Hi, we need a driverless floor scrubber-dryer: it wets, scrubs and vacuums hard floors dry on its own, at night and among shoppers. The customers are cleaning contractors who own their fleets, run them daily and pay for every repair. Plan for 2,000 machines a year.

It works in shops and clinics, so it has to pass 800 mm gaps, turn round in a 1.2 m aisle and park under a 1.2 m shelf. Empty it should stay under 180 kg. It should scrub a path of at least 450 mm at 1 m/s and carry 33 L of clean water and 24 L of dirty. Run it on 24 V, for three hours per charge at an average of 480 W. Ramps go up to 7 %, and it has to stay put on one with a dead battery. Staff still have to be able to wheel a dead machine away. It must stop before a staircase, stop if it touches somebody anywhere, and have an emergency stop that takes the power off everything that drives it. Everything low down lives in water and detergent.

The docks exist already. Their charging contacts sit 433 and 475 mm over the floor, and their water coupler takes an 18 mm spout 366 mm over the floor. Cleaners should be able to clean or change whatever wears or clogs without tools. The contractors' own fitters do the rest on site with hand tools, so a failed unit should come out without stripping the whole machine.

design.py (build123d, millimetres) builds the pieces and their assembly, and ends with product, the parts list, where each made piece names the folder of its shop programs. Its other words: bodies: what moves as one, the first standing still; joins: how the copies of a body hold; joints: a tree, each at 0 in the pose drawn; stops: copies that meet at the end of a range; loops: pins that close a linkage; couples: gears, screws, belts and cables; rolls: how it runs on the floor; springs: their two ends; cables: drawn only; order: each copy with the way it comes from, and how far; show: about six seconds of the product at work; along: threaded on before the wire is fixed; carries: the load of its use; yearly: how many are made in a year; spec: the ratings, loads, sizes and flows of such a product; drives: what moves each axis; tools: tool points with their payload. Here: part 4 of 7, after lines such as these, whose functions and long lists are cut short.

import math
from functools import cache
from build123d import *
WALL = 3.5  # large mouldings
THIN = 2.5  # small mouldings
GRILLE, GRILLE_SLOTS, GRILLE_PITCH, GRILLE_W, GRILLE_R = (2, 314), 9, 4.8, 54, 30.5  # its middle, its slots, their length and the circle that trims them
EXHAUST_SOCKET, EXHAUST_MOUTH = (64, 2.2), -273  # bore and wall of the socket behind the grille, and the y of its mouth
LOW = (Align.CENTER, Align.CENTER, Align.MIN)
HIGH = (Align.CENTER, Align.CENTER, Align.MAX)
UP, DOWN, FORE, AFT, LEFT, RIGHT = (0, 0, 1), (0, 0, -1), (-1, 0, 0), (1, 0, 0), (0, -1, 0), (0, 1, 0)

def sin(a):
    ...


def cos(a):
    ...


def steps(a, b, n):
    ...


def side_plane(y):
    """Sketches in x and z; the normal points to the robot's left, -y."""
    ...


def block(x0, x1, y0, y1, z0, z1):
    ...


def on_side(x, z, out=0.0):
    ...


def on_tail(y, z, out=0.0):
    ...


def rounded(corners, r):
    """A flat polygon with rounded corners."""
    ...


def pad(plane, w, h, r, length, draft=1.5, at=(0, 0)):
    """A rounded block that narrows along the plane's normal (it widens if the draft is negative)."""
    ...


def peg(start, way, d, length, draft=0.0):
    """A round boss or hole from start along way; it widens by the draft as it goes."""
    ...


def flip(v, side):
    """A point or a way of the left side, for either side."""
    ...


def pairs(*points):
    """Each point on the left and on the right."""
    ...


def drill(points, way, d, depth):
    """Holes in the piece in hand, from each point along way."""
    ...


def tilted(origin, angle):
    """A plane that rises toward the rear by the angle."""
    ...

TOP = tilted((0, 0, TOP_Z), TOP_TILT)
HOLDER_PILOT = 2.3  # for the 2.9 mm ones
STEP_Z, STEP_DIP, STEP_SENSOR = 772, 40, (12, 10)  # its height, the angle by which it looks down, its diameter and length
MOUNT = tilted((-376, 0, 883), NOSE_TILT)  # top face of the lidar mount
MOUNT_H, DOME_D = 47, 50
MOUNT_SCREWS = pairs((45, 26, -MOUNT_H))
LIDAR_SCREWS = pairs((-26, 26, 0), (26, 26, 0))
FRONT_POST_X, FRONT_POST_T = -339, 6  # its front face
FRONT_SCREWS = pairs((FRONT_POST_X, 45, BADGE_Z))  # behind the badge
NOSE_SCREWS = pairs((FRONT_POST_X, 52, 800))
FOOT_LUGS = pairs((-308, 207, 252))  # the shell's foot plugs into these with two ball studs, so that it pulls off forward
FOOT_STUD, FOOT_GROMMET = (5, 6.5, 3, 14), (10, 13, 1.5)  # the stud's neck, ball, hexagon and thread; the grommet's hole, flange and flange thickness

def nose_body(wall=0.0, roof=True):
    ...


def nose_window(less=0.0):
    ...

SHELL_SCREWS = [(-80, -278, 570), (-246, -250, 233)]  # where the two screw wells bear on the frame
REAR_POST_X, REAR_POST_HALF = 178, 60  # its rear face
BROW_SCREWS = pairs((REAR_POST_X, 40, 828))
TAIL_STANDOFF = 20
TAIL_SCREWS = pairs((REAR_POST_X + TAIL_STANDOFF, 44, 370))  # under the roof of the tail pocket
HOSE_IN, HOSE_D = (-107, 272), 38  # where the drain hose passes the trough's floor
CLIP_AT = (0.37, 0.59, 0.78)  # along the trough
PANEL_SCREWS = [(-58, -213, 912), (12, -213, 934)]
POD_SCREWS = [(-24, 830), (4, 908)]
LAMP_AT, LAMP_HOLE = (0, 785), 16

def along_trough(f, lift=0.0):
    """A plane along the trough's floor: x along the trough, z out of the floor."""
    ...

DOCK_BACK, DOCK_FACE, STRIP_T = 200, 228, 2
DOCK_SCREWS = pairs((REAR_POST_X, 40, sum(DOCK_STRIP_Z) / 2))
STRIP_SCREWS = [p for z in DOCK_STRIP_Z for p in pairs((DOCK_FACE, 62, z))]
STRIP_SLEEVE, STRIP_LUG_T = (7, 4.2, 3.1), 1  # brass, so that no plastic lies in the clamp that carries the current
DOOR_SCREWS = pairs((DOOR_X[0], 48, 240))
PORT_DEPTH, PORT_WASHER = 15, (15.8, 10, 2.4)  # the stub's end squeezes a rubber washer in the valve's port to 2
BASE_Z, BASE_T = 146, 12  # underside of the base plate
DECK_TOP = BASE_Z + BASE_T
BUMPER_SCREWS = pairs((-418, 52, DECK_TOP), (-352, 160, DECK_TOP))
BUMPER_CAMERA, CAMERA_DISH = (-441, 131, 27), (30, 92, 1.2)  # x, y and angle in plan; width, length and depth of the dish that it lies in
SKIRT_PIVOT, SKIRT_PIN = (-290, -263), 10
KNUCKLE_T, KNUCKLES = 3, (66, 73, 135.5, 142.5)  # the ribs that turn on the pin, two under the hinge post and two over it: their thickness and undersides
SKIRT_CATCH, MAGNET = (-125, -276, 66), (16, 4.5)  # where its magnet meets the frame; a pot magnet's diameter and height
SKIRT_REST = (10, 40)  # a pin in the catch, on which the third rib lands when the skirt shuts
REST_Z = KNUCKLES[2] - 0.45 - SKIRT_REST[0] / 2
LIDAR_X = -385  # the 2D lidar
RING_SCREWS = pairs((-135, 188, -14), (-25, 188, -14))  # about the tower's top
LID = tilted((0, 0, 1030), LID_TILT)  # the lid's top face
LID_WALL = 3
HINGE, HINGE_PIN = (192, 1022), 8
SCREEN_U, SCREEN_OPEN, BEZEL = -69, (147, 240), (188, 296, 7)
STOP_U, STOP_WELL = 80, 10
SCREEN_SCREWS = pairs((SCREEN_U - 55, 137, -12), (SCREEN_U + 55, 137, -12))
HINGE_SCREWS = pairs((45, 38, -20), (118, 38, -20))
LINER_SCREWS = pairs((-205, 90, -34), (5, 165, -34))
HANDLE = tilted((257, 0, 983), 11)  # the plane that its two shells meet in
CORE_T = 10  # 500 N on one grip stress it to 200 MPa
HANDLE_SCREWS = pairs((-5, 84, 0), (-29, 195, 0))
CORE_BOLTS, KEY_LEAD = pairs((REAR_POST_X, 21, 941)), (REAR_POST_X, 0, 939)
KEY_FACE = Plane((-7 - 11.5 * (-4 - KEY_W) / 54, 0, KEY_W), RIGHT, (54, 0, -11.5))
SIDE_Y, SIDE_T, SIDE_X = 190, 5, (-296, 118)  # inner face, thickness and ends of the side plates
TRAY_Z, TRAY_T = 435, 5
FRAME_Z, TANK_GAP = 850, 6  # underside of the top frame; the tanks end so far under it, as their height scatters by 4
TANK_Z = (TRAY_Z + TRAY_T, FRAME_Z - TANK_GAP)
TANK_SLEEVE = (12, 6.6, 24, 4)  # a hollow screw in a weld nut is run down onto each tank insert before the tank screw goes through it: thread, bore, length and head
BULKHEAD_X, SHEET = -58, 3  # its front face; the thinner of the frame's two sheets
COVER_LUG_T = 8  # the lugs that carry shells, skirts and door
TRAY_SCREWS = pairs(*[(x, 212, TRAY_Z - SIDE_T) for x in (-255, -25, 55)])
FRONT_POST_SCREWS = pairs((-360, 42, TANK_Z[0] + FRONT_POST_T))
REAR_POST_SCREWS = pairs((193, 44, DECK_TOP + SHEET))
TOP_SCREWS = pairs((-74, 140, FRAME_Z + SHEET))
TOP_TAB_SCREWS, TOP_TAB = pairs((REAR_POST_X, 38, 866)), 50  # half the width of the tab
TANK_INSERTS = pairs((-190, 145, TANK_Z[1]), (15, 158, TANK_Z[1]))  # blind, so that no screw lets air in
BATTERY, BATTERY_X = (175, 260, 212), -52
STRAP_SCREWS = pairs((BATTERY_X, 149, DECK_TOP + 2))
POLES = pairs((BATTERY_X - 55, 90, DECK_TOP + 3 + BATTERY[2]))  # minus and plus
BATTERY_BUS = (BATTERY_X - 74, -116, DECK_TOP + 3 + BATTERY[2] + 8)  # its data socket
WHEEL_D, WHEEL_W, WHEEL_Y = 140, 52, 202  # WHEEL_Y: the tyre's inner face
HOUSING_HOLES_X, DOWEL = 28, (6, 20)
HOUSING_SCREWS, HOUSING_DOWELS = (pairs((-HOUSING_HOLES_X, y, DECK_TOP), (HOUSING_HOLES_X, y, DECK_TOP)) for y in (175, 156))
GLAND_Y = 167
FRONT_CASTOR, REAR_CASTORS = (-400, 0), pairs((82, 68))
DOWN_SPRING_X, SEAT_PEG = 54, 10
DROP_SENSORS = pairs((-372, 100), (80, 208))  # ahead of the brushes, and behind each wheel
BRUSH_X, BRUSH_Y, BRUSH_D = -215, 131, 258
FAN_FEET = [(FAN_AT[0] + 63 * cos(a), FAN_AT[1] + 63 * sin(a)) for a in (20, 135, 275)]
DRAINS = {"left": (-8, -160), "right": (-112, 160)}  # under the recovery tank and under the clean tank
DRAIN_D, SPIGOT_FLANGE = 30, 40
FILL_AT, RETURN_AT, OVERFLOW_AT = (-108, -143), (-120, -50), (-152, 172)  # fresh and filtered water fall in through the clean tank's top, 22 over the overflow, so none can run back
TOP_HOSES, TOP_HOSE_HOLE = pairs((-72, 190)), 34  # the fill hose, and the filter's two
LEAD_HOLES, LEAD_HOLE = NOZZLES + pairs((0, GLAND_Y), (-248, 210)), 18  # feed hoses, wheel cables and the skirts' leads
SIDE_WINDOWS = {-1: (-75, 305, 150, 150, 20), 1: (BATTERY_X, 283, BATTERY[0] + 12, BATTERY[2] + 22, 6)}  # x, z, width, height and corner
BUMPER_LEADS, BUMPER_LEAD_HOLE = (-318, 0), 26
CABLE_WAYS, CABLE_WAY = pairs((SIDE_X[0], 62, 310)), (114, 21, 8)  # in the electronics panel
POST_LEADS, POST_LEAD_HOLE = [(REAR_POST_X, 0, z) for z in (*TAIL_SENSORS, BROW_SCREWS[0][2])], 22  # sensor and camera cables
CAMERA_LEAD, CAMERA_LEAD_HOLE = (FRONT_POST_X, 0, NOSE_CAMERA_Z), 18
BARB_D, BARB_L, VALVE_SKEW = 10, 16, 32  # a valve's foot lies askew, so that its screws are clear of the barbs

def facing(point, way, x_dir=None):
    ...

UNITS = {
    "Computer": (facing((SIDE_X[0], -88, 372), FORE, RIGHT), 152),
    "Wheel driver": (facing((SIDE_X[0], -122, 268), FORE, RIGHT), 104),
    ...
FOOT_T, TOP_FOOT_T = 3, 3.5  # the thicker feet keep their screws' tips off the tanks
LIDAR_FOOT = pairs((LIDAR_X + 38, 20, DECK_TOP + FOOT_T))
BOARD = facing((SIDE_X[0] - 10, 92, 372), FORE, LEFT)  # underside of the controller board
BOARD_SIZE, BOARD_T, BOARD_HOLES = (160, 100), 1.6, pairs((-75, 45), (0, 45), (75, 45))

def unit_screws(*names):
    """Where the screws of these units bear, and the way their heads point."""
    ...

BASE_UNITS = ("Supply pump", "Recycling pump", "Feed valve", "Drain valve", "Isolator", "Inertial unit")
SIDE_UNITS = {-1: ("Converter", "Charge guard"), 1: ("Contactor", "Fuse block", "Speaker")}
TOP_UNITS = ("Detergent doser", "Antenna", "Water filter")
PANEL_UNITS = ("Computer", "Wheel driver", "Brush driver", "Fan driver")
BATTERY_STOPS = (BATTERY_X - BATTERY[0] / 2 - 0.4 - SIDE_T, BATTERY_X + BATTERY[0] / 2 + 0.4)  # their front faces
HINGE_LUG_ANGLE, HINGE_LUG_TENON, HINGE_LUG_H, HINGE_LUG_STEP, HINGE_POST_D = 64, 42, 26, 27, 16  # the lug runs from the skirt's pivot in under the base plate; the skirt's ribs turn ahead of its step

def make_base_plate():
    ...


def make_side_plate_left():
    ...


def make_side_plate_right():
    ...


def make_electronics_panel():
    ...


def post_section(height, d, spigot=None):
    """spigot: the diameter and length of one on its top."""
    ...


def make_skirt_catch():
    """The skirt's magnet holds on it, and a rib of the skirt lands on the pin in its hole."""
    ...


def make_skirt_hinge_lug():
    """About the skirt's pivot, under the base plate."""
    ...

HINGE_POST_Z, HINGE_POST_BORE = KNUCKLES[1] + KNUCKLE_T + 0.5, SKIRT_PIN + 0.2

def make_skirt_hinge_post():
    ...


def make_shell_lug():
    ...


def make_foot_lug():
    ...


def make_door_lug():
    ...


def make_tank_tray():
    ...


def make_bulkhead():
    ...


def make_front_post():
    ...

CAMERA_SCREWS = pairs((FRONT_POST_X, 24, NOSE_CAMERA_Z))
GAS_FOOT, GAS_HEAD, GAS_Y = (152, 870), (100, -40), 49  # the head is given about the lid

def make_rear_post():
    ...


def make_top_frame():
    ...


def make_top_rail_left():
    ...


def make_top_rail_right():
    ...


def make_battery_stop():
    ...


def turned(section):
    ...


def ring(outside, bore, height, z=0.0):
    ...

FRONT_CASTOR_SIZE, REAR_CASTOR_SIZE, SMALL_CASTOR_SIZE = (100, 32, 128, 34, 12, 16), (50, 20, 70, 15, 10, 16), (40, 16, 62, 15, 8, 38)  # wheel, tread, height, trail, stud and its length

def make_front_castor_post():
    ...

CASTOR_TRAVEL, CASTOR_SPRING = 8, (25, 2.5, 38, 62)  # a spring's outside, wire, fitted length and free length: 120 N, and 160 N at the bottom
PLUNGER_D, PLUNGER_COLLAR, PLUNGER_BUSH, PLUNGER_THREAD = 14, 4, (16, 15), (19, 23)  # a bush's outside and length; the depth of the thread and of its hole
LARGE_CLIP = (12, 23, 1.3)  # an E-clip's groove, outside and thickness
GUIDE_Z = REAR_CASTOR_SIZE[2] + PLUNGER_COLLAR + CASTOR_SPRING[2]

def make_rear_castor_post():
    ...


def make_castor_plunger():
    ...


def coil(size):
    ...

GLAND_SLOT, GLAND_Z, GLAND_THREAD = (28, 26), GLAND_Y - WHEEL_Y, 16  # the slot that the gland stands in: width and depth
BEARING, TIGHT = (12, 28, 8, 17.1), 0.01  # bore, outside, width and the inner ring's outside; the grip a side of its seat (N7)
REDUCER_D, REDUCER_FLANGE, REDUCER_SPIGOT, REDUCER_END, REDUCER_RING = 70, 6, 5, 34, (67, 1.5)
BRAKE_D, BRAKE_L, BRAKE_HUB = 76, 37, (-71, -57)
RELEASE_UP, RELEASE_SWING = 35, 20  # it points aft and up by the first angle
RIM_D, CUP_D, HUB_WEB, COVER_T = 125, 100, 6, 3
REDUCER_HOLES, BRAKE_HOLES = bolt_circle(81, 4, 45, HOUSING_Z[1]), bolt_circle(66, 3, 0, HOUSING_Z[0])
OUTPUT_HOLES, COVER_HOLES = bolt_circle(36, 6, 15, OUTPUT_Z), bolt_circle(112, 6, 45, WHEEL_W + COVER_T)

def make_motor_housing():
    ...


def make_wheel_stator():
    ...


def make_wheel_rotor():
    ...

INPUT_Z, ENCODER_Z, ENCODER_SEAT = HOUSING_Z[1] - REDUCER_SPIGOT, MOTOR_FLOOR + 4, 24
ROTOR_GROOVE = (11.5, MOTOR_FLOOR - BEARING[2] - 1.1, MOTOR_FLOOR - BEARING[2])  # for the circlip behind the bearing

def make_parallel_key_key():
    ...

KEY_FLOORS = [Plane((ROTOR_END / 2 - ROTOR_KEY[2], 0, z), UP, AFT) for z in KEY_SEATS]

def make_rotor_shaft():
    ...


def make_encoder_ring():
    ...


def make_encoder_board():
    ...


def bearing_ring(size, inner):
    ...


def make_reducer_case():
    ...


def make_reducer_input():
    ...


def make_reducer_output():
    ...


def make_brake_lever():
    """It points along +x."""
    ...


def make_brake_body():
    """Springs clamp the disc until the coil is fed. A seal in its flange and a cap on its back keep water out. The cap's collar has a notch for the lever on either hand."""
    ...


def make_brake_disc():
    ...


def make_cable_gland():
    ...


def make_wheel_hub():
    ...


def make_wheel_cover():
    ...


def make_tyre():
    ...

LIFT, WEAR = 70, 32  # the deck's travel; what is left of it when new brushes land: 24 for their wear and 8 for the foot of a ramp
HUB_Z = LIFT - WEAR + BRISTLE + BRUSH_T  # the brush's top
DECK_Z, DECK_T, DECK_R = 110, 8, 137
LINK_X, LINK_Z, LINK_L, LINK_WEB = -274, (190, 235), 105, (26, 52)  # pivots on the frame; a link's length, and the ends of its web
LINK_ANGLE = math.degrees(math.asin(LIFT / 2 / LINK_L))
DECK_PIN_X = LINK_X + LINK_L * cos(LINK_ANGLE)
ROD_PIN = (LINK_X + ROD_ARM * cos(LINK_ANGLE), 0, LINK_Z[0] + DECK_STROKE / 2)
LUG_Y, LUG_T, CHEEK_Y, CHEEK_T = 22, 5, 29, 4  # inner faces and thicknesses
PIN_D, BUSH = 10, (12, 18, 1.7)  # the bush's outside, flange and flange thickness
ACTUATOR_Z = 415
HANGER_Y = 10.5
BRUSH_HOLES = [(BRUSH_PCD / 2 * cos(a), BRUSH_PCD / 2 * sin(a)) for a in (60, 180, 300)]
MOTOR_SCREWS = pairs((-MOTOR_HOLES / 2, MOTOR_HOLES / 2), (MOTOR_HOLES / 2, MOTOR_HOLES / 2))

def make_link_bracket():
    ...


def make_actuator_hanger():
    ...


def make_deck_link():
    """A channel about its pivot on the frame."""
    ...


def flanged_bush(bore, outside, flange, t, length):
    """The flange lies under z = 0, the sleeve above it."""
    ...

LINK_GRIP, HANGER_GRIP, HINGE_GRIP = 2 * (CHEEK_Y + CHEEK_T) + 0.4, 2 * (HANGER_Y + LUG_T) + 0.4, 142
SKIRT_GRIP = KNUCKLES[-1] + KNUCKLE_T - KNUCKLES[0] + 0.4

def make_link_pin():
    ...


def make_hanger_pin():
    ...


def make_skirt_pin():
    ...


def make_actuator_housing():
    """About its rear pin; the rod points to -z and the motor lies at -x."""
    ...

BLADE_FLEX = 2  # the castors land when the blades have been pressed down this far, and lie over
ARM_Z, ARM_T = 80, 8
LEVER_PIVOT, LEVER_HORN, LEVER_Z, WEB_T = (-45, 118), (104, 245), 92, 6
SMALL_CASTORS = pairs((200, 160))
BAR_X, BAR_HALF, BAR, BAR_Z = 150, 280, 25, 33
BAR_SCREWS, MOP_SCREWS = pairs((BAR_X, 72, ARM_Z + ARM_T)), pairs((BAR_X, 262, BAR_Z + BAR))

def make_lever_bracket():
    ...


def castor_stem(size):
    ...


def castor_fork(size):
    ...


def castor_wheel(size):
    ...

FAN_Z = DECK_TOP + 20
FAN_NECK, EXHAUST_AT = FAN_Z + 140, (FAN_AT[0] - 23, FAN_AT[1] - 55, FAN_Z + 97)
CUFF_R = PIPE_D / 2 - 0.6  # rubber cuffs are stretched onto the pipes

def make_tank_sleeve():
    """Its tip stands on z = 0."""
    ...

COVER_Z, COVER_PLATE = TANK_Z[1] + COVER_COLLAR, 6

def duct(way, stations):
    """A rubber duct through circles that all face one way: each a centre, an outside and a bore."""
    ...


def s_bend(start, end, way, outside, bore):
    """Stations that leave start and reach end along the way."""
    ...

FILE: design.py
def make_exhaust_duct():
    """It leads the damp air from the muffler to the grille: its end is squeezed into the shell's socket."""
    start, size, cuff = Vector(EXHAUST_AT) + Vector(LEFT) * 28, (59, 53), (EXHAUST_SOCKET[0] + 1.2, EXHAUST_SOCKET[0] - 5)
    inside = lambda depth: (GRILLE[0], EXHAUST_MOUTH - depth, GRILLE[1])
    return duct(LEFT, [(start, *size), *s_bend(start + Vector(LEFT) * 20, inside(-6), LEFT, *size), (inside(-2), *cuff), (inside(6), *cuff), (inside(7.5), cuff[0] - 3, cuff[1])])


SUCTION_D = 34


def make_hose_cuff():
    """About the foot of the inlet pipe; the suction hose screws into its socket."""
    return turned([(CUFF_R, 14), (22, 14), (22, -4), (20.5, -26), (SUCTION_D / 2, -26), (SUCTION_D / 2, -2), (15, -2), (15, 0), (CUFF_R, 0)])


def make_damper():
    return turned([(0, -7), (2.5, -7), (2.5, 0), (7.5, 0), (7.5, 20), (2.5, 20), (2.5, 11), (0, 11)])


HOSE_LIFT, RIB_PITCH = 26, 6
HOSE_END, HOSE_CUFF = 0.82, 18  # where the ribs end along the trough; the smooth end


def drain_hose(side):
    """Its centre line, straight on the spigot and in the cap; side: -1 left, 1 right."""
    x, y = DRAINS["left" if side < 0 else "right"]
    inside = [(x, -abs(y), TANK_Z[0] - 34)] + ([(-28, -160, 350), (-78, -166, 302)] if side < 0 else [(x, -160, 360), (x, -166, 308)])
    outside = [(HOSE_IN[0] + 2, -200, HOSE_IN[1] + 1), (HOSE_IN[0], -244, HOSE_IN[1] - 4), (HOSE_IN[0] + 5, -275, HOSE_IN[1] + 8), *(along_trough(f, HOSE_LIFT).origin for f in steps(CLIP_AT[0], HOSE_END, 7))]
    points, end = [flip(p, side) for p in inside + outside], flip(along_trough(HOSE_END).x_dir, side)
    return Edge.make_spline(points, tangents=[Vector(DOWN), end])


def hose(side):
    """Smooth inside the shell, corrugated outside it."""
    path, ribbed, r = drain_hose(side), 348, HOSE_D / 2 - 1.5
    stations = [(s, r) for s in steps(0, path.length - ribbed - 3, 16)] + [(path.length - ribbed + k * RIB_PITCH / 2, HOSE_D / 2 - 2.5 * (k % 2)) for k in range(2 * ribbed // RIB_PITCH)] + [(path.length, r)]
    planes, across = [], Vector(1, 0, 0)
    for s, _ in stations:
        way = path % (s / path.length)
        across = (across - way * across.dot(way)).normalized()
        planes.append(Plane(path @ (s / path.length), across, way))
    planes, radii = [planes[0].offset(-26), *planes, planes[-1].offset(HOSE_CUFF)], [r, *(radius for _, radius in stations), r]
    outer, inner = [Wire.make_circle(radius, p) for radius, p in zip(radii, planes)], [Wire.make_circle(DRAIN_D / 2, p) for p in planes]
    bore = inner[:17] + inner[17:-1:6] + inner[-1:]
    return Solid(Shell([*Shell.make_loft(outer, True).faces(), *Shell.make_loft(bore, True).faces(), Face(outer[0], [inner[0]]), Face(outer[-1], [inner[-1]])])).fix()


def make_drain_cap():
    """About the hose's end."""
    r = HOSE_D / 2 - 1.5
    with BuildPart() as cap:
        add(turned([(r - 0.5, -16), (r + 2.5, -16), (r + 4.5, -14), (r + 4.5, 8), (r + 3, 10), (r + 3, 46), (r + 4.5, 47), (r + 4.5, 52), (0, 53), (0, 50), (r - 2, 49), (r - 2, 0), (r - 0.5, 0)]))
        with Locations((0, 0, 28)):
            with PolarLocations(r + 3, 10):
                Cylinder(1.4, 30)  # grip ribs
    return cap.part


def clip_outline(wall=0.0):
    return Face(Wire.make_circle(HOSE_D / 2 + 0.2 + wall, Plane((0, HOSE_LIFT, 0))))


def make_hose_holder():
    """A C-clip; its foot lies on y = 0 and the hose runs along z."""
    with BuildPart() as clip:
        with BuildSketch():
            add(clip_outline(2.5))
            Rectangle(6.4, HOSE_LIFT - HOSE_D / 2, align=(Align.CENTER, Align.MIN))
            with Locations([(side * 16.2, HOSE_LIFT + 14.2) for side in (-1, 1)]):
                Circle(1.9)
            add(clip_outline(), mode=Mode.SUBTRACT)
            with Locations((0, HOSE_LIFT + 20)):
                Rectangle(29, 20, mode=Mode.SUBTRACT)
        extrude(amount=4, both=True)
        drill([(0, 0, 0)], RIGHT, HOLDER_PILOT, HOSE_LIFT)
    return clip.part


def make_charging_socket():
    with BuildPart() as socket:
        add(pad(Plane.XY, 42, 32, 5, 34, 0))
        add(peg((0, 0, 0), DOWN, 22, 16))
        drill([(x, 0, 34) for x in (-9, 9)], DOWN, 7, 18)
    return socket.part


def socket_flap_body(wall=0.0):
    return pad(Plane.XY.offset(-wall), 47.4 - 2 * wall, 37.4 - 2 * wall, 7.7 - wall, 14, 2)


def make_socket_flap():
    with BuildPart() as flap:
        add(socket_flap_body())
        add(socket_flap_body(THIN), mode=Mode.SUBTRACT)
    return flap.part


def foot(spacing, width, hole=4.5, t=FOOT_T):
    """The foot of the unit in hand."""
    add(pad(Plane.XY, spacing + 10, width, 3, t, 0))
    drill([(side * spacing / 2, 0, 0) for side in (-1, 1)], UP, hole, t)


BOXES = {  # width, height, fins, sockets in each of two rows, and whether these lie on the face
    "Computer": (106, 44, 16, 9, True), "Wheel driver": (64, 30, 10, 4, True), **dict.fromkeys(PANEL_UNITS[2:], (64, 30, 10, 3, True)), "Converter": (64, 30, 8, 2, False), "Charge guard": (36, 30, 6, 3, False),
    "Contactor": (44, 44, 0, 2, False), "Fuse block": (44, 30, 0, 5, False), "Inertial unit": (30, 20, 0, 1, False), "Antenna": (40, 22, 0, 1, False)}


def finned_box(name):
    spacing, (width, height, fins, sockets, on_face) = UNITS[name][1], BOXES[name]
    with BuildPart() as box:
        foot(spacing, width, *((3.4, TOP_FOOT_T) if name in TOP_UNITS else ()))
        add(pad(Plane.XY, spacing - 12, width, 3, height, 0))
        if fins:
            with Locations((0, 0, height)):
                with GridLocations((spacing - 24) / fins, 0, fins, 1):
                    Box((spacing - 24) / fins - 2.5, width, 16, mode=Mode.SUBTRACT)
        with Locations((0, 0, height - 4) if on_face else (0, 0, 12)):
            with GridLocations((spacing - 20) / sockets, width - 14 * on_face, sockets, 2):
                Box(14, 8 + 2 * on_face, 10 + 2 * on_face)  # keyed sockets
    return box.part


def barb(start, way, length=BARB_L):
    add(peg(start, way, BARB_D, length))
    drill([start], way, 7, length)


def make_nozzle():
    """Screws into the deck plate; the barb points to -z."""
    return turned([(2.5, DECK_T + 4), (2.5, -5 - BARB_L), (BARB_D / 2, -5 - BARB_L), (BARB_D / 2, -5), (7, -5), (7, 0), (5, 0), (5, DECK_T + 4)])


def make_battery():
    with BuildPart() as pack:
        add(pad(Plane.XY, BATTERY[0], BATTERY[1], 8, BATTERY[2], 0))
        add([peg((x - BATTERY_X, y, BATTERY[2]), UP, 16, 10) for x, y, _ in POLES])
        add(peg((BATTERY_BUS[0] - BATTERY_X, BATTERY_BUS[1], BATTERY[2]), UP, 12, 8))
    return pack.part


def pole_boot(height):
    """Covers a pole and its cable lugs."""
    with BuildPart() as boot:
        add(pad(Plane.XY, 28, 28, 6, height, 3))
        drill([(0, 0, 0)], UP, 15.4, 10)
    return boot.part


def make_isolator():
    """Its knob faces the right skirt."""
    with BuildPart() as switch:
        foot(56, 26)
        add([pad(Plane.XY, 44, 26, 3, 38, 0), peg((0, 13, 20), RIGHT, 30, 4), pad(side_plane(17), 30, 8, 3, -10, 0, (0, 20))])
    return switch.part


def make_speaker():
    with BuildPart() as speaker:
        foot(58, 20)
        add(turned([(0, 0), (23, 0), (23, 24), (20, 24), (6, 17), (0, 19)]))
    return speaker.part


def make_service_port():
    with BuildPart() as port:
        foot(46, 20, 3.4)
        add(pad(Plane.XY, 36, 20, 2, 20, 0))
        add([block(-15, -3, -5, 5, 8, 20), block(2, 15, -3, 3, 10, 20)], mode=Mode.SUBTRACT)  # network and USB
    return port.part


def make_card_reader():
    """Under the lid's top face."""
    with BuildPart() as reader:
        add(pad(Plane.XY.offset(-LID_WALL), 40, 64, 6, -8, 0))
    return reader.part


def make_drop_sensor():
    """Pushed into the base plate from above; it looks straight down."""
    r = LEAD_HOLE / 2 + 0.3
    return turned([(0, 1 - BASE_T), (5, 1 - BASE_T), (6, -BASE_T), (r, -BASE_T), (r, 0), (r + 2, 0), (r + 2, 6), (0, 6)])


def make_step_sensor():
    """About its lens, which looks along +z."""
    r, length = STEP_SENSOR[0] / 2 - 0.05, STEP_SENSOR[1]
    return turned([(0, -length), (r, -length), (r, 0), (r - 1.5, 0), (r - 2.5, -0.8), (0, 0)])


def diaphragm_pump(inlet_y, outlet, way):
    with BuildPart() as pump:
        foot(112, 46)
        add([block(-48, -8, -23, 23, 0, 50), peg((-8, 0, 26), AFT, 42, 56)])
        barb((-28, inlet_y, 50), UP)
        barb(outlet, way)
    return pump.part


def make_valve():
    with BuildPart() as valve:
        foot(52, 11)
        Box(34, 30, 26, rotation=(0, 0, -VALVE_SKEW), align=LOW)
        add(peg((0, 0, 26), UP, 28, 30))
        for way in (Vector(cos(VALVE_SKEW), -sin(VALVE_SKEW)) * side for side in (-1, 1)):
            barb(way * 17 + Vector(0, 0, 17), way)
    return valve.part


def make_fill_valve():
    """Screws onto the fill stub."""
    with BuildPart() as valve:
        Box(28, 28, 36, align=LOW)
        add(peg((0, 14, 22), RIGHT, 24, 18))
        drill([(0, 0, 0)], UP, 16, PORT_DEPTH)
        barb((14, 0, 22), AFT)
    return valve.part


def make_water_filter():
    """It stands under the lid, and its four cartridges unscrew by hand."""
    with BuildPart() as head:
        foot(196, 20, 3.4, TOP_FOOT_T)
        add(pad(Plane.XY, 176, 44, 8, 62, 0))
        with Locations((0, 0, 62)):
            with GridLocations(43, 0, 4, 1):
                Cylinder(19.5, 50, align=LOW)
        fillet(head.edges().group_by(Axis.Z)[-1], 8)
        for y in (-11, 11):
            barb((88, y, 40), AFT, 12)
        barb((RETURN_AT[1], 22, 55), RIGHT, 10)
    return head.part


def make_detergent_doser():
    with BuildPart() as doser:
        foot(104, 60, 3.4, TOP_FOOT_T)
        add([pad(Plane.XY, 90, 70, 12, 62, 0), peg((20, 0, 62), UP, 32, 14)])
    return doser.part


def make_2d_lidar():
    with BuildPart() as lidar:
        add([pad(Plane.XY, 60, 60, 6, 26, 0), block(25, 44, -26, 26, 0, FOOT_T), Solid.make_cone(28, 25, 26, Plane.XY.offset(26))])
        drill([(x - LIDAR_X, y, 0) for x, y, _ in LIDAR_FOOT], UP, 4.5, FOOT_T)
    return lidar.part


def make_3d_lidar():
    """About the mount's top face."""
    with BuildPart() as lidar:
        add(pad(Plane.XY.offset(-THIN), 61, 65, 5, -37, 0))
        add(peg((0, 0, -THIN), UP, DOME_D - 2, 6))
        with Locations((0, 0, 3)):
            Sphere(DOME_D / 2 - 1.5)
        drill([(x, y, -THIN) for x, y, _ in LIDAR_SCREWS], DOWN, 3, 8)
    return lidar.part


def make_nose_camera():
    with BuildPart() as camera:
        add(nose_window(1))
        add(nose_body(4), mode=Mode.INTERSECT)
        drill(CAMERA_SCREWS, FORE, 4, 8)
    return camera.part


def make_bumper_camera():
    with BuildPart() as camera:
        add(pad(Plane.XY, 23.8, 65.8, 10.9, 70, 0.6))
        face = tilted((0, 0, 44 - CAMERA_DISH[2]), 40)
        split(bisect_by=face, keep=Keep.BOTTOM)
        split(bisect_by=Plane.XY.offset(22))
        drill([face.from_local_coords((0, y, 0)) for y in steps(-21, 21, 4)], -face.z_dir, 10, 0.8)  # lenses
    return camera.part


def make_small_camera():
    """A barrel in a 14 mm hole, its flange behind a wall."""
    return turned([(0, -THIN - 6), (9, -THIN - 6), (9, -THIN - 0.2), (6.95, -THIN - 0.2), (6.95, 0), (4.5, 0), (4, -0.8), (0, 0)])


def make_side_lamp():
    r = LAMP_HOLE / 2 - 0.1
    return turned([(0, -16), (r, -16), (r, -8), (r + 0.5, -WALL - 0.8), (r + 0.5, -WALL - 0.3), (r, -WALL - 0.3), (r, 0), (11, 0), (11, 1.5), (8, 3), (0, 4.5)])


def tail_sensor(proud):
    """Its neck lies in the seam between the two rear shells."""
    return turned([(0, -18), (10, -18), (10, -WALL - 2), (8, -WALL - 2), (8, 0.2), (12, 0.2), (11, 1 + 0.2 * proud), (6, 1 + proud), (0, 1 + proud)])


def cable_bush(hole, bore, length):
    """Lines a hole that cables pass; its flange lies under z = 0."""
    return turned([(bore / 2, -1.5), (hole / 2 + 1.5, -1.5), (hole / 2 + 1.5, 0), (hole / 2 + 0.15, 0), (hole / 2 + 0.15, length), (bore / 2, length)])


def edge_trim(w, h, r):
    """Lines a window that cables pass, in a 5 mm plate."""
    with BuildPart() as trim:
        for more, amount in ((3, -1.5), (0.3, SIDE_T)):
            with BuildSketch():
                RectangleRounded(w + more, h + more, r + more / 2)
                RectangleRounded(w - 3, h - 3, r - 1.5, mode=Mode.SUBTRACT)
            extrude(amount=amount)
    return trim.part


def make_touchscreen():
    """About the middle of its opening in the lid's top face."""
    with BuildPart() as screen:
        add(pad(Plane.XY.offset(BEZEL[2] - LID_WALL - 0.2), SCREEN_OPEN[0] + 8, SCREEN_OPEN[1] + 14, 3, -22, 0))
        add(pad(Plane.XY.offset(SCREEN_SCREWS[0][2]), 124, 288, 5, -2, 0))
        drill([(x - SCREEN_U, y, z) for x, y, z in SCREEN_SCREWS], DOWN, 4, 2)
    return screen.part


def make_stop_body():
    with BuildPart() as body:
        add(turned([(0, -26), (11, -26), (11, 0), (14.5, 0), (14.5, 8), (9.2, 8), (9.2, 1), (0, 1)]))
        with Locations((0, 0, -26)):
            Box(15, 15, 20, align=HIGH)  # two contact blocks
    return body.part


def make_stop_head():
    with BuildPart() as head:
        add(turned([(0, 5.2), (9, 5.2), (9, 12), (17.5, 12), (17.5, 24), (19, 25), (19, 31), (17, 34), (0, 35)]))
        with Locations((0, 0, 29)):
            with PolarLocations(19.4, 24):
                Cylinder(1.1, 10, mode=Mode.SUBTRACT)
    return head.part


def make_key_switch():
    with BuildPart() as switch:
        add(turned([(0, -24), (9.5, -24), (9.5, 0), (12, 0), (11, 3), (0, 3)]))
        Box(6.2, 2.2, 30, mode=Mode.SUBTRACT, rotation=(0, 0, 90))
    return switch.part


KEY_EYE, KEY_EYE_D, KEY_RING = (0, -4, 23), 4.4, (9, 1.4)  # the hole in the key's bow; the ring's radius and wire
KEY_PLAY = (KEY_EYE_D - KEY_RING[1]) / 2 - 0.1
KEY_RING_AT = Pos(KEY_EYE) * Pos(0, -KEY_PLAY - KEY_RING[0], 0)
SPARE_KEY_AT = KEY_RING_AT * Pos(0, -KEY_RING[0] - KEY_PLAY, 0) * Rot(-90, 0, 0) * Pos(-Vector(KEY_EYE))


def make_key():
    with BuildPart() as key:
        with BuildSketch(Plane.YZ.offset(-1)):
            with Locations((0, -3)):
                Rectangle(6, 23)
            with Locations((0, 18)):
                RectangleRounded(22, 21, 6)
            with Locations(KEY_EYE[1:]):
                Circle(KEY_EYE_D / 2, mode=Mode.SUBTRACT)
        extrude(amount=2)
    return key.part


def gas_spring_ends():
    return Vector(GAS_FOOT[0], GAS_Y, GAS_FOOT[1]), LID.from_local_coords((GAS_HEAD[0], GAS_Y, GAS_HEAD[1]))


LID_OPEN = 80
GAS_SHUT = (gas_spring_ends()[1] - gas_spring_ends()[0]).length
HINGE_AT = Vector(HINGE[0], 0, HINGE[1])
GAS_STROKE = ((gas_spring_ends()[1] - HINGE_AT).rotate(Axis.Y, LID_OPEN) + HINGE_AT - gas_spring_ends()[0]).length - GAS_SHUT


def gas_eye():
    add([peg((0, -3.5, 0), RIGHT, 15, 7), peg((0, 0, 0), UP, 6, 14)])
    drill([(0, -5, 0)], RIGHT, 8.1, 10)


def make_gas_tube():
    """About its eye; the rod leaves along +z."""
    with BuildPart() as tube:
        gas_eye()
        add(peg((0, 0, 12), UP, 15, GAS_STROKE + 24))
        drill([(0, 0, 22)], UP, 12, GAS_STROKE + 8)
        drill([(0, 0, 22)], UP, 6.1, GAS_STROKE + 20)
    return tube.part


def make_gas_rod():
    """About its eye; the piston lies along +z."""
    with BuildPart() as rod:
        gas_eye()
        add([peg((0, 0, 10), UP, 6, GAS_SHUT - 36), peg((0, 0, GAS_SHUT - 30), UP, 11.9, 6)])
    return rod.part


# ---------------------------------------------------------------- standard parts
def socket(z, across, depth):
    add(Solid.extrude(Plane.XY.offset(z) * rounded([(across / 2 / cos(30) * cos(a), across / 2 / cos(30) * sin(a)) for a in range(0, 360, 60)], 0), (0, 0, -depth)), mode=Mode.SUBTRACT)


@cache
def screw(kind, d, length):
    shank = [(0, -length), (d / 2 - 0.1 * d, -length), (d / 2, 0.1 * d - length)]
    with BuildPart() as piece:
        if kind == "ISO4762":
            r = {3: 2.75, 4: 3.5, 5: 4.25, 6: 5, 8: 6.5}[d]
            add(turned([*shank, (d / 2, 0), (r, 0), (r, 0.9 * d), (r - 0.08 * d, d), (0, d)]))
            socket(d, 0.78 * d, 0.55 * d)
        elif kind == "ISO7380":
            add(turned([*shank, (d / 2, 0), (0.95 * d, 0), (0.95 * d, 0.08 * d), (0.75 * d, 0.33 * d), (0.38 * d, 0.55 * d), (0, 0.55 * d)]))
            socket(0.55 * d, 0.6 * d, 0.35 * d)
        elif kind == "ISO10642":
            add(turned([*shank, (d / 2, -0.62 * d), (1.12 * d, 0), (0, 0)]))
            socket(0, 0.62 * d, 0.4 * d)
        else:
            add(turned([(0, -length), (0.1 * d, -length), (d / 2, 0.8 * d - length), (d / 2, 0), (0.95 * d, 0), (0.95 * d, 0.48 * d), (0.64 * d, 0.83 * d), (0, 0.83 * d)]))
            socket(0.83 * d, 0.6 * d, 0.45 * d)
    return piece.part


@cache
def nut(d, across, height):
    with BuildPart() as piece:
        with BuildSketch():
            RegularPolygon(across / 2, 6, major_radius=False)
            Circle(d / 2, mode=Mode.SUBTRACT)
        extrude(amount=height)
    return piece.part


def e_clip(groove, outside, t):
    with BuildPart() as clip:
        with BuildSketch():
            Circle(outside / 2)
            Circle(groove / 2, mode=Mode.SUBTRACT)
            Polygon((0, 0.42 * groove), (outside, 0.6 * groove), (outside, -0.6 * groove), (0, -0.42 * groove), align=None, mode=Mode.SUBTRACT)
        extrude(amount=t)
    return clip.part


def circlip(groove, width, lug, t):
    with BuildPart() as clip:
        with BuildSketch():
            with Locations((0, 0.2 * width)):
                Circle(groove / 2 + 0.8 * width)
            Rectangle(3 * lug, groove / 2 + lug, align=(Align.CENTER, Align.MAX))
            Circle(groove / 2 + lug, mode=Mode.INTERSECT)
            Circle(groove / 2, mode=Mode.SUBTRACT)
            Rectangle(lug, groove, align=(Align.CENTER, Align.MAX), mode=Mode.SUBTRACT)
        extrude(amount=t)
    return clip.part


def o_ring(bore, cord):
    with BuildPart() as seal:
        Torus((bore + cord) / 2, cord / 2)
    return seal.part


def shoulder_screw(d, length, thread, reach):
    """Its shoulder bears at z = 0."""
    head, top = 1.6 * d + 0.2 * (d == 8), length + 0.7 * d
    with BuildPart() as piece:
        add(turned([(0, -reach), (thread / 2, -reach), (thread / 2, 0), (d / 2 - 0.01, 0), (d / 2 - 0.01, length), (head / 2, length), (head / 2, top), (0, top)]))
        socket(top, d / 2, 3)
    return piece.part


def make_foot_stud():
    """Its hexagon bears at z = 0."""
    neck, ball, collar, thread = FOOT_STUD
    end = collar + COVER_LUG_T + 2 * FOOT_GROMMET[2]
    with BuildPart() as stud:
        add(turned([(0, -thread), (1, -thread), (2.4, 3 - thread), (2.4, 0), (neck / 2, 0), (neck / 2, end), (ball / 2, end + 1), (ball / 2, end + 2.5), (1.5, end + 6), (0, end + 6)]))
        with BuildSketch():
            RegularPolygon(4, 6, major_radius=False)
        extrude(amount=collar)
    return stud.part


def make_foot_grommet():
    """It lines a lug from z = 0 up."""
    (hole, flange, t), bore = FOOT_GROMMET, FOOT_STUD[0]
    return turned([(bore / 2, -t), (flange / 2, -t), (flange / 2, 0), (hole / 2, 0), (hole / 2, COVER_LUG_T), (hole / 2 + 0.8, COVER_LUG_T), (hole / 2, COVER_LUG_T + t), (bore / 2, COVER_LUG_T + t)])


def dowel(d, length):
    return turned(post_section(length, d))


def standoff(thread, across, length, stud):
    with BuildPart() as piece:
        add(nut(thread, across, length))
        add([peg((0, 0, 0), UP, thread, 0.3 * length), peg((0, 0, 0), DOWN, thread, stud)])
    return piece.part


def make_controller_board():
    with BuildPart() as board:
        with BuildSketch():
            Rectangle(*BOARD_SIZE)
            with Locations(BOARD_HOLES):
                Circle(1.6, mode=Mode.SUBTRACT)
        extrude(amount=BOARD_T)
    return board.part


# ---------------------------------------------------------------- where the copies sit
SIDES = (-1, 1)  # left, right
WHEELS = [facing((0, side * WHEEL_Y, WHEEL_D / 2), (0, side, 0), (-side, 0, 0)) for side in SIDES]
BRUSHES = [Pos(BRUSH_X, side * BRUSH_Y, 0) for side in SIDES]
DECK_PINS = [(DECK_PIN_X, 0, z + LIFT / 2) for z in LINK_Z]
FRAME_PINS = [(LINK_X, 0, z) for z in LINK_Z]
LEVER_PINS = [(x, 0, z) for x, z in (LEVER_PIVOT, LEVER_HORN)]
LINK_PINS = FRAME_PINS + DECK_PINS + LEVER_PINS + [ROD_PIN]
HANGER_PINS = [(ROD_PIN[0], 0, ACTUATOR_Z), (LEVER_HORN[0], 0, ACTUATOR_Z)]
CASTORS = [(FRONT_CASTOR, FRONT_CASTOR_SIZE), *((p, REAR_CASTOR_SIZE) for p in REAR_CASTORS), *((p, SMALL_CASTOR_SIZE) for p in SMALL_CASTORS)]
KNOB_SPRING = 28  # fitted length
SPRING_SEATS = [(DOWN_SPRING_X, 0, z) for z in (LEVER_Z + WEB_T, BASE_Z)]
HOOD_Z = COVER_Z + COVER_PLATE
STOP_SEAT = LID.shift_origin(LID.from_local_coords((STOP_U, 0, 0))).offset(-STOP_WELL)
BROW_CAMERA = facing(on_tail(0, BROW_SCREWS[0][2], 11.4), AFT, RIGHT)
KEY_SEAT = HANDLE.location * KEY_FACE.location


def sided(plane, side):
    return Plane(flip(plane.origin, side), flip(plane.x_dir, side), flip(plane.z_dir, side))


def seat(point, way):
    return facing(point, way).location


def holder_seat(f, side):
    plane = sided(along_trough(f), side)
    return Plane(plane.origin, plane.z_dir.cross(plane.x_dir), plane.x_dir)


def on(plane, points, lift=0.0, way=1):
    """Screws at points of a plane, with their heads along its normal or against it."""
    return [(plane.from_local_coords(Vector(p) + Vector(0, 0, lift)), plane.z_dir * way) for p in points]


def along(points, way, lift=0.0):
    return [(Vector(p) + Vector(way) * lift, Vector(way)) for p in points]


def outward(points, lift, way=1):
    """Screws of the left side's points on both sides, left first; heads outward, or inward for way -1."""
    return [(flip(p, side) + Vector(0, side * way * lift, 0), Vector(0, side * way, 0)) for side in SIDES for p in points]


# The machine screws, studs and stems on wheels, castors, deck and fan are set with medium thread-locker.
SCREWS = {  # standard, diameter, length, and where each head bears
    "Housing screw": ("ISO4762", 8, 25, along(HOUSING_SCREWS, UP)),
    "Reducer screw": ("ISO4762", 5, 16, [s for wheel in WHEELS for s in on(wheel, REDUCER_HOLES, REDUCER_FLANGE)]),
    "Brake screw": ("ISO4762", 4, 45, [s for wheel in WHEELS for s in on(wheel, BRAKE_HOLES, -BRAKE_L, -1)]),
    "Output screw": ("ISO4762", 6, 16, [s for wheel in WHEELS for s in on(wheel, OUTPUT_HOLES, HUB_WEB)]),
    "Wheel screw": ("ISO10642", 4, 10, [s for wheel in WHEELS for s in on(wheel, COVER_HOLES)]),
    "Motor screw": ("ISO4762", 8, 16, along([(BRUSH_X + x, side * BRUSH_Y + y, DECK_Z + DECK_T + 8) for side in SIDES for x, y in MOTOR_SCREWS], UP)),
    "Hub screw": ("ISO4762", 8, 20, along(pairs((BRUSH_X, BRUSH_Y, HUB_Z - 9)), DOWN)),
    "Brush screw": ("ISO4762", 6, 8, along([(BRUSH_X + x, side * BRUSH_Y + y, HUB_Z) for side in SIDES for x, y in BRUSH_HOLES], DOWN)),
    "Bar screw": ("ISO4762", 6, 40, along([(x, y, BAR_Z + BAR - 3) for x, y, _ in BAR_SCREWS], DOWN)),
    "Tray screw": ("ISO4762", 5, 10, along(TRAY_SCREWS, DOWN)),
    "Front post screw": ("ISO4762", 6, 16, along(FRONT_POST_SCREWS, UP)),
    "Rear post screw": ("ISO4762", 6, 12, along(REAR_POST_SCREWS, UP)),
    "Strap screw": ("ISO4762", 6, 12, along(STRAP_SCREWS, UP)),
    "Top screw": ("ISO4762", 5, 12, along(TOP_SCREWS, UP) + along(TOP_TAB_SCREWS, AFT)),
    "Tank screw": ("ISO4762", 6, 35, along(TANK_INSERTS, UP, sum(TANK_SLEEVE[2:]))),
    "Base unit screw": ("ISO4762", 4, 10, unit_screws(*BASE_UNITS) + along(LIDAR_FOOT, UP)),
    "Wall unit screw": ("ISO4762", 4, 8, unit_screws(*PANEL_UNITS, *SIDE_UNITS[-1], *SIDE_UNITS[1])),
    "Top unit screw": ("ISO4762", 3, 6, unit_screws(*TOP_UNITS)),
    "Port screw": ("ISO4762", 3, 6, unit_screws("Service port")),
    "Board screw": ("ISO7380", 3, 6, on(BOARD, BOARD_HOLES, BOARD_T)),
    "Fan screw": ("ISO4762", 5, 12, along([(*p, FAN_Z + 5) for p in FAN_FEET], UP)),
    "Bumper screw": ("ISO7380", 5, 10, along(BUMPER_SCREWS, UP, 3)),
    "Door screw": ("TAPPING", 4.8, 22, along(DOOR_SCREWS, FORE, COVER_LUG_T)),
    "Nose screw": ("TAPPING", 4.8, 19, along(NOSE_SCREWS, AFT, FRONT_POST_T)),
    "Panel screw": ("TAPPING", 4.8, 16, outward(PANEL_SCREWS, SHEET, -1)),
    "Camera screw": ("ISO7380", 4, 12, along(CAMERA_SCREWS, AFT, FRONT_POST_T)),
    "Mount screw": ("TAPPING", 3.5, 16, on(MOUNT, MOUNT_SCREWS, -3, -1)),
    "Lidar screw": ("ISO7380", 3, 8, on(MOUNT, LIDAR_SCREWS[:2]) + on(MOUNT, LIDAR_SCREWS[2:], 1.5)),
    "Front screw": ("ISO7380", 5, 8, along(FRONT_SCREWS, FORE, 3)),
    "Shell screw": ("ISO7380", 5, 12, outward(SHELL_SCREWS, 3)),
    "Brow screw": ("ISO7380", 5, 16, along(BROW_SCREWS, AFT, WALL + THIN)),
    "Tail screw": ("ISO7380", 5, 12, along(TAIL_SCREWS, AFT, WALL)),
    "Dock screw": ("ISO7380", 5, 12, along(DOCK_SCREWS, AFT, 3)),
    "Strip screw": ("ISO7380", 4, 16, along(STRIP_SCREWS, AFT, STRIP_T)),
    "Pod screw": ("TAPPING", 3.5, 16, outward([(x, on_side(x, z).Y + 5, z) for x, z in POD_SCREWS], 0, -1)),
    "Holder screw": ("TAPPING", 2.9, 9.5, [s for side in SIDES for f in CLIP_AT for s in on(sided(along_trough(f), side), [(0, 0, -WALL)], 0, -1)]),
    "Ring screw": ("ISO7380", 5, 12, on(TOP, RING_SCREWS, THIN)),
    "Core bolt": ("ISO4762", 8, 25, along(CORE_BOLTS, AFT, CORE_T)),
    "Handle screw": ("TAPPING", 3.5, 19, on(HANDLE, HANDLE_SCREWS, -CORE_T / 2 - THIN, -1)),
    "Screen screw": ("TAPPING", 3.5, 13, on(LID, SCREEN_SCREWS, -2, -1)),
    "Bracket screw": ("TAPPING", 3.5, 16, on(LID, HINGE_SCREWS, -SHEET, -1)),
    "Liner screw": ("TAPPING", 3.5, 16, on(LID, LINER_SCREWS, -2, -1)),
}


def screws(name):
    kind, d, length, seats = SCREWS[name]
    return [seat(point, way) * screw(kind, d, length) for point, way in seats]


def behind(name, grip, which=slice(None)):
    """Seats for the nuts of these screws, so far under their heads."""
    return [seat(Vector(p) - Vector(way) * grip, -Vector(way)) for p, way in SCREWS[name][3][which]]


GAS_PINS = [(p.X, y, p.Z) for p, y in zip(gas_spring_ends(), (REAR_POST_HALF - SHEET, REAR_POST_HALF - 2 * SHEET - 0.5))]  # where the shoulders bear
SMALL_WELD_NUTS = [*behind("Top screw", 2 * SHEET), *behind("Shell screw", 3 + SHEET, slice(0, None, 2)), *behind("Ring screw", THIN + SHEET), *behind("Brow screw", WALL + THIN + SHEET), *behind("Dock screw", 3 + SHEET), *behind("Tail screw", WALL + TAIL_STANDOFF + SHEET)]
LARGE_WELD_NUTS = [Pos(x, y, FRAME_Z + SHEET) for x, y, _ in TANK_INSERTS]
WELD_NUTS = [*behind("Front post screw", FRONT_POST_T + TRAY_T), *(seat((x, y + SHEET, z), RIGHT) for x, y, z in GAS_PINS)]


def pin_seat(point, grip):
    return seat(Vector(point) + Vector(0, -grip / 2, 0), LEFT)


def clip_seat(point, grip):
    return facing(Vector(point) + Vector(0, grip / 2 + 0.02, 0), RIGHT, DOWN if point is ROD_PIN else FORE).location

def bush_seats(point):
    return [seat(Vector(point) + Vector(0, side * CHEEK_Y, 0), (0, side, 0)) for side in SIDES]


def lug_pair(point, inner, t, turn=0):
    """Two uprights, their inner faces at y = -inner and y = inner."""
    return [Pos(Vector(point) + Vector(0, y, 0)) * Rot(0, turn, 0) for y in (-inner - t, inner)]


def tail_seat(z):
    return seat(on_tail(0, z, 0.8), AFT)


def castor_seat(k):
    (x, y), size = CASTORS[k]
    return Pos(x, y, size[2] + BLADE_FLEX * (size is SMALL_CASTOR_SIZE))


def strip_seats(depth, which=range(4)):
    """Behind the strips' sleeves. One screw of each strip takes a cable lug, which points to the middle."""
    return [facing(Vector(STRIP_SCREWS[k]) - Vector(STRIP_SLEEVE[2] + depth, 0, 0), FORE, (0, -STRIP_SCREWS[k][1], 0)) for k in which]


LUG_SCREWS, BARE_SCREWS = (0, 3), (1, 2)
SKIRT_HINGES = [flip((*SKIRT_PIVOT, HINGE_POST_Z), side) for side in SIDES]
SKIRT_PINS = [Vector(p.X, p.Y, KNUCKLES[0] - 0.2) for p in SKIRT_HINGES]  # where their heads bear


if __name__ == "__main__":
    gas_foot, gas_head = gas_spring_ends()
    link_pin, link_bush = make_link_pin(), flanged_bush(PIN_D, *BUSH, CHEEK_T)
    housing, small_camera = make_actuator_housing(), make_small_camera()

    def copies(places, piece):
        return [(place.location if isinstance(place, Plane) else place) * piece for place in places]

    def unit(name, piece):
        return UNITS[name][0].location * piece

    def box_unit(name):
        return unit(name, finned_box(name))

    assembly = Compound(children=[
        Pos() * make_base_plate(),  # Base plate-1
        Pos() * make_side_plate_left(),  # Side plate left-1
        Pos() * make_side_plate_right(),  # Side plate right-1
        Pos() * make_electronics_panel(),  # Electronics panel-1
        *copies(lug_pair((SKIRT_CATCH[0], 0, BASE_Z), -SKIRT_CATCH[1] - COVER_LUG_T, COVER_LUG_T, 180), make_skirt_catch()),  # Skirt catch
        *copies([Pos(p.X, p.Y, BASE_Z) * Rot(0, 0, -side * HINGE_LUG_ANGLE) for p, side in zip(SKIRT_HINGES, SIDES)], make_skirt_hinge_lug()),  # Skirt hinge lug
        *copies(map(Pos, SKIRT_HINGES), make_skirt_hinge_post()),  # Skirt hinge post
        *copies([seat(p, DOWN) for p in SKIRT_PINS], make_skirt_pin()),  # Skirt pin
        *copies([facing(p + Vector(UP) * (SKIRT_GRIP + 0.02), UP, FORE) for p in SKIRT_PINS], e_clip(8, 16, 1)),  # Skirt clip
        *copies([seat(flip((SKIRT_CATCH[0], SKIRT_CATCH[1] + COVER_LUG_T, REST_Z), side), (0, side, 0)) for side in SIDES], dowel(*SKIRT_REST)),  # Skirt rest
        *copies(lug_pair((SHELL_SCREWS[1][0], 0, DECK_TOP), -SHELL_SCREWS[1][1] - COVER_LUG_T, COVER_LUG_T), make_shell_lug()),  # Shell lug
        *copies([Pos(x, y, DECK_TOP) * Rot(0, 0, -90) for x, y, _ in FOOT_LUGS], make_foot_lug()),  # Foot lug
        *copies([seat(p, AFT) for p in FOOT_LUGS], make_foot_grommet()),  # Foot grommet
        *copies([Pos(x, y, DECK_TOP) * Rot(0, 0, 90) for x, y, _ in DOOR_SCREWS], make_door_lug()),  # Door lug
        *copies(lug_pair((LINK_X, 0, DECK_TOP), LUG_Y, LUG_T), make_link_bracket()),  # Link bracket
        *copies(lug_pair((LEVER_PIVOT[0], 0, BASE_Z), LUG_Y, LUG_T, 180), make_lever_bracket()),  # Lever bracket
        Pos(*FRONT_CASTOR, FRONT_CASTOR_SIZE[2]) * make_front_castor_post(),  # Front castor post-1
        *copies([Pos(*p, GUIDE_Z) for p in REAR_CASTORS], make_rear_castor_post()),  # Rear castor post
        *copies([Pos(*p, z) for p in REAR_CASTORS for z in (GUIDE_Z, DECK_TOP - PLUNGER_BUSH[1])], ring(PLUNGER_BUSH[0], PLUNGER_D + 0.04, PLUNGER_BUSH[1])),  # Plunger bush
        *copies(map(castor_seat, (1, 2)), make_castor_plunger()),  # Castor plunger
        *copies([Pos(*p, GUIDE_Z - CASTOR_SPRING[2]) for p in REAR_CASTORS], coil(CASTOR_SPRING)),  # Castor spring
        *copies([Pos(*p, DECK_TOP + 0.02) for p in REAR_CASTORS], e_clip(*LARGE_CLIP)),  # Plunger clip
        *copies([Pos(x, 0, DECK_TOP) for x in BATTERY_STOPS], make_battery_stop()),  # Battery stop
        Pos() * make_tank_tray(),  # Tank tray-1
        Pos() * make_bulkhead(),  # Bulkhead-1
        *copies([place for x, _, _ in HANGER_PINS for place in lug_pair((x, 0, TRAY_Z), HANGER_Y, LUG_T, 180)], make_actuator_hanger()),  # Actuator hanger
        Pos() * make_front_post(),  # Front post-1
        Pos() * make_rear_post(),  # Rear post-1
        Pos() * make_top_frame(),  # Top frame-1
        TOP.location * make_top_rail_left(),  # Top rail left-1
        TOP.location * make_top_rail_right(),  # Top rail right-1
        *copies(SMALL_WELD_NUTS, nut(5, 8, 4.7)),  # Small weld nut
        *copies(WELD_NUTS, nut(6, 10, 5.2)),  # Weld nut
        *copies(LARGE_WELD_NUTS, nut(TANK_SLEEVE[0], 18, 10.8)),  # Large weld nut
        *copies(map(Pos, TANK_INSERTS), make_tank_sleeve()),  # Tank sleeve
        *copies([seat((*p, DECK_TOP), DOWN) for p in LEAD_HOLES], cable_bush(LEAD_HOLE, LEAD_HOLE - 2, BASE_T)),  # Base bush
        seat((*BUMPER_LEADS, DECK_TOP), DOWN) * cable_bush(BUMPER_LEAD_HOLE, BUMPER_LEAD_HOLE - 3, BASE_T),  # Large base bush-1
        *copies([facing((x + SIDE_T, y, z), FORE, RIGHT) for x, y, z in CABLE_WAYS], edge_trim(*CABLE_WAY)),  # Edge trim
        facing((SIDE_WINDOWS[-1][0], -SIDE_Y - SIDE_T, SIDE_WINDOWS[-1][1]), RIGHT, AFT).location * edge_trim(*SIDE_WINDOWS[-1][2:]),  # Left window trim-1
        facing((SIDE_WINDOWS[1][0], SIDE_Y + SIDE_T, SIDE_WINDOWS[1][1]), LEFT, AFT).location * edge_trim(*SIDE_WINDOWS[1][2:]),  # Right window trim-1
        *copies([seat((*p, FRAME_Z + SHEET), DOWN) for p in TOP_HOSES], cable_bush(TOP_HOSE_HOLE, TOP_HOSE_HOLE - 3, SHEET)),  # Top bush
        *copies([Pos(*p, DECK_TOP) for p in DROP_SENSORS], make_drop_sensor()),  # Drop sensor
        *copies([seat((x - SHEET, y, z), AFT) for x, y, z in POST_LEADS], cable_bush(POST_LEAD_HOLE, POST_LEAD_HOLE - 3, SHEET)),  # Post bush
        seat(Vector(CAMERA_LEAD) + Vector(FRONT_POST_T, 0, 0), FORE) * cable_bush(CAMERA_LEAD_HOLE, CAMERA_LEAD_HOLE - 3, FRONT_POST_T),  # Nose bush-1
        *copies(WHEELS, make_motor_housing()),  # Motor housing
        *copies([Pos(x, y, BASE_Z - DOWEL[1] / 2) for x, y, _ in HOUSING_DOWELS], dowel(*DOWEL)),  # Housing dowel
        *copies([seat((0, side * GLAND_Y, BASE_Z - GLAND_SLOT[1]), UP) for side in SIDES], make_cable_gland()),  # Cable gland
        *copies(WHEELS, make_wheel_stator()),  # Wheel stator
        *copies(WHEELS, make_encoder_board()),  # Encoder board
        *copies([w.offset(ROTOR_GROOVE[2]) for w in WHEELS], bearing_ring(BEARING, True)),  # Rotor bearing inner ring
        *copies([w.offset(ROTOR_GROOVE[2]) for w in WHEELS], bearing_ring(BEARING, False)),  # Rotor bearing outer ring
        *copies(WHEELS, make_rotor_shaft()),  # Rotor shaft
        *copies([w.offset(ROTOR_GROOVE[2] - 1.02) for w in WHEELS], circlip(ROTOR_GROOVE[0], 1.8, 3.3, 1)),  # Rotor circlip
        *copies([w.location * floor.location for w in WHEELS for floor in KEY_FLOORS], make_parallel_key_key()),  # Rotor key
        *copies(WHEELS, make_wheel_rotor()),  # Wheel rotor
        *copies(WHEELS, make_encoder_ring()),  # Encoder ring
        *copies(WHEELS, make_brake_body()),  # Brake body
        *copies(WHEELS, make_brake_disc()),  # Brake disc
        *copies([w.location * Rot(0, 0, turn) for w, turn in zip(WHEELS, (RELEASE_UP, 180 - RELEASE_UP))], make_brake_lever()),  # Brake lever
        *copies(WHEELS, make_reducer_case()),  # Reducer case
        *copies([w.offset(INPUT_Z + 2.1) for w in WHEELS], o_ring(*REDUCER_RING)),  # Reducer seal
        *copies(WHEELS, make_reducer_input()),  # Reducer input
        *copies(WHEELS, make_reducer_output()),  # Reducer output
        *copies(WHEELS, make_wheel_hub()),  # Wheel hub
        *copies(WHEELS, make_wheel_cover()),  # Wheel cover
        *copies(WHEELS, make_tyre()),  # Tyre
        castor_seat(0) * castor_stem(FRONT_CASTOR_SIZE),  # Front castor stem-1
        castor_seat(0) * castor_fork(FRONT_CASTOR_SIZE),  # Front castor fork-1
        castor_seat(0) * castor_wheel(FRONT_CASTOR_SIZE),  # Front castor wheel-1
        *copies(map(castor_seat, (1, 2)), castor_stem(REAR_CASTOR_SIZE)),  # Rear castor stem
        *copies(map(castor_seat, (1, 2)), castor_fork(REAR_CASTOR_SIZE)),  # Rear castor fork
        *copies(map(castor_seat, (1, 2)), castor_wheel(REAR_CASTOR_SIZE)),  # Rear castor wheel
        *copies(map(castor_seat, (3, 4)), castor_stem(SMALL_CASTOR_SIZE)),  # Squeegee castor stem
        *copies(map(castor_seat, (3, 4)), castor_fork(SMALL_CASTOR_SIZE)),  # Squeegee castor fork
        *copies(map(castor_seat, (3, 4)), castor_wheel(SMALL_CASTOR_SIZE)),  # Squeegee castor wheel
        *copies([Pos(*p, z) for z in (ARM_Z - 6.8, ARM_Z + ARM_T) for p in SMALL_CASTORS], nut(8, 13, 6.8)),  # Castor nut
        *copies([tilted(p, LINK_ANGLE) for p in FRAME_PINS], make_deck_link()),  # Deck link
        *copies([place for p in LINK_PINS for place in bush_seats(p)], link_bush),  # Link bush
        *copies([pin_seat(p, LINK_GRIP) for p in LINK_PINS], link_pin),  # Link pin
        *copies([pin_seat(p, HANGER_GRIP) for p in HANGER_PINS], make_hanger_pin()),  # Hanger pin
        *copies([clip_seat(p, LINK_GRIP) for p in LINK_PINS] + [clip_seat(p, HANGER_GRIP) for p in HANGER_PINS], e_clip(8, 16, 1)),  # Pin clip
        Pos(HANGER_PINS[0]) * housing,  # Deck actuator housing-1
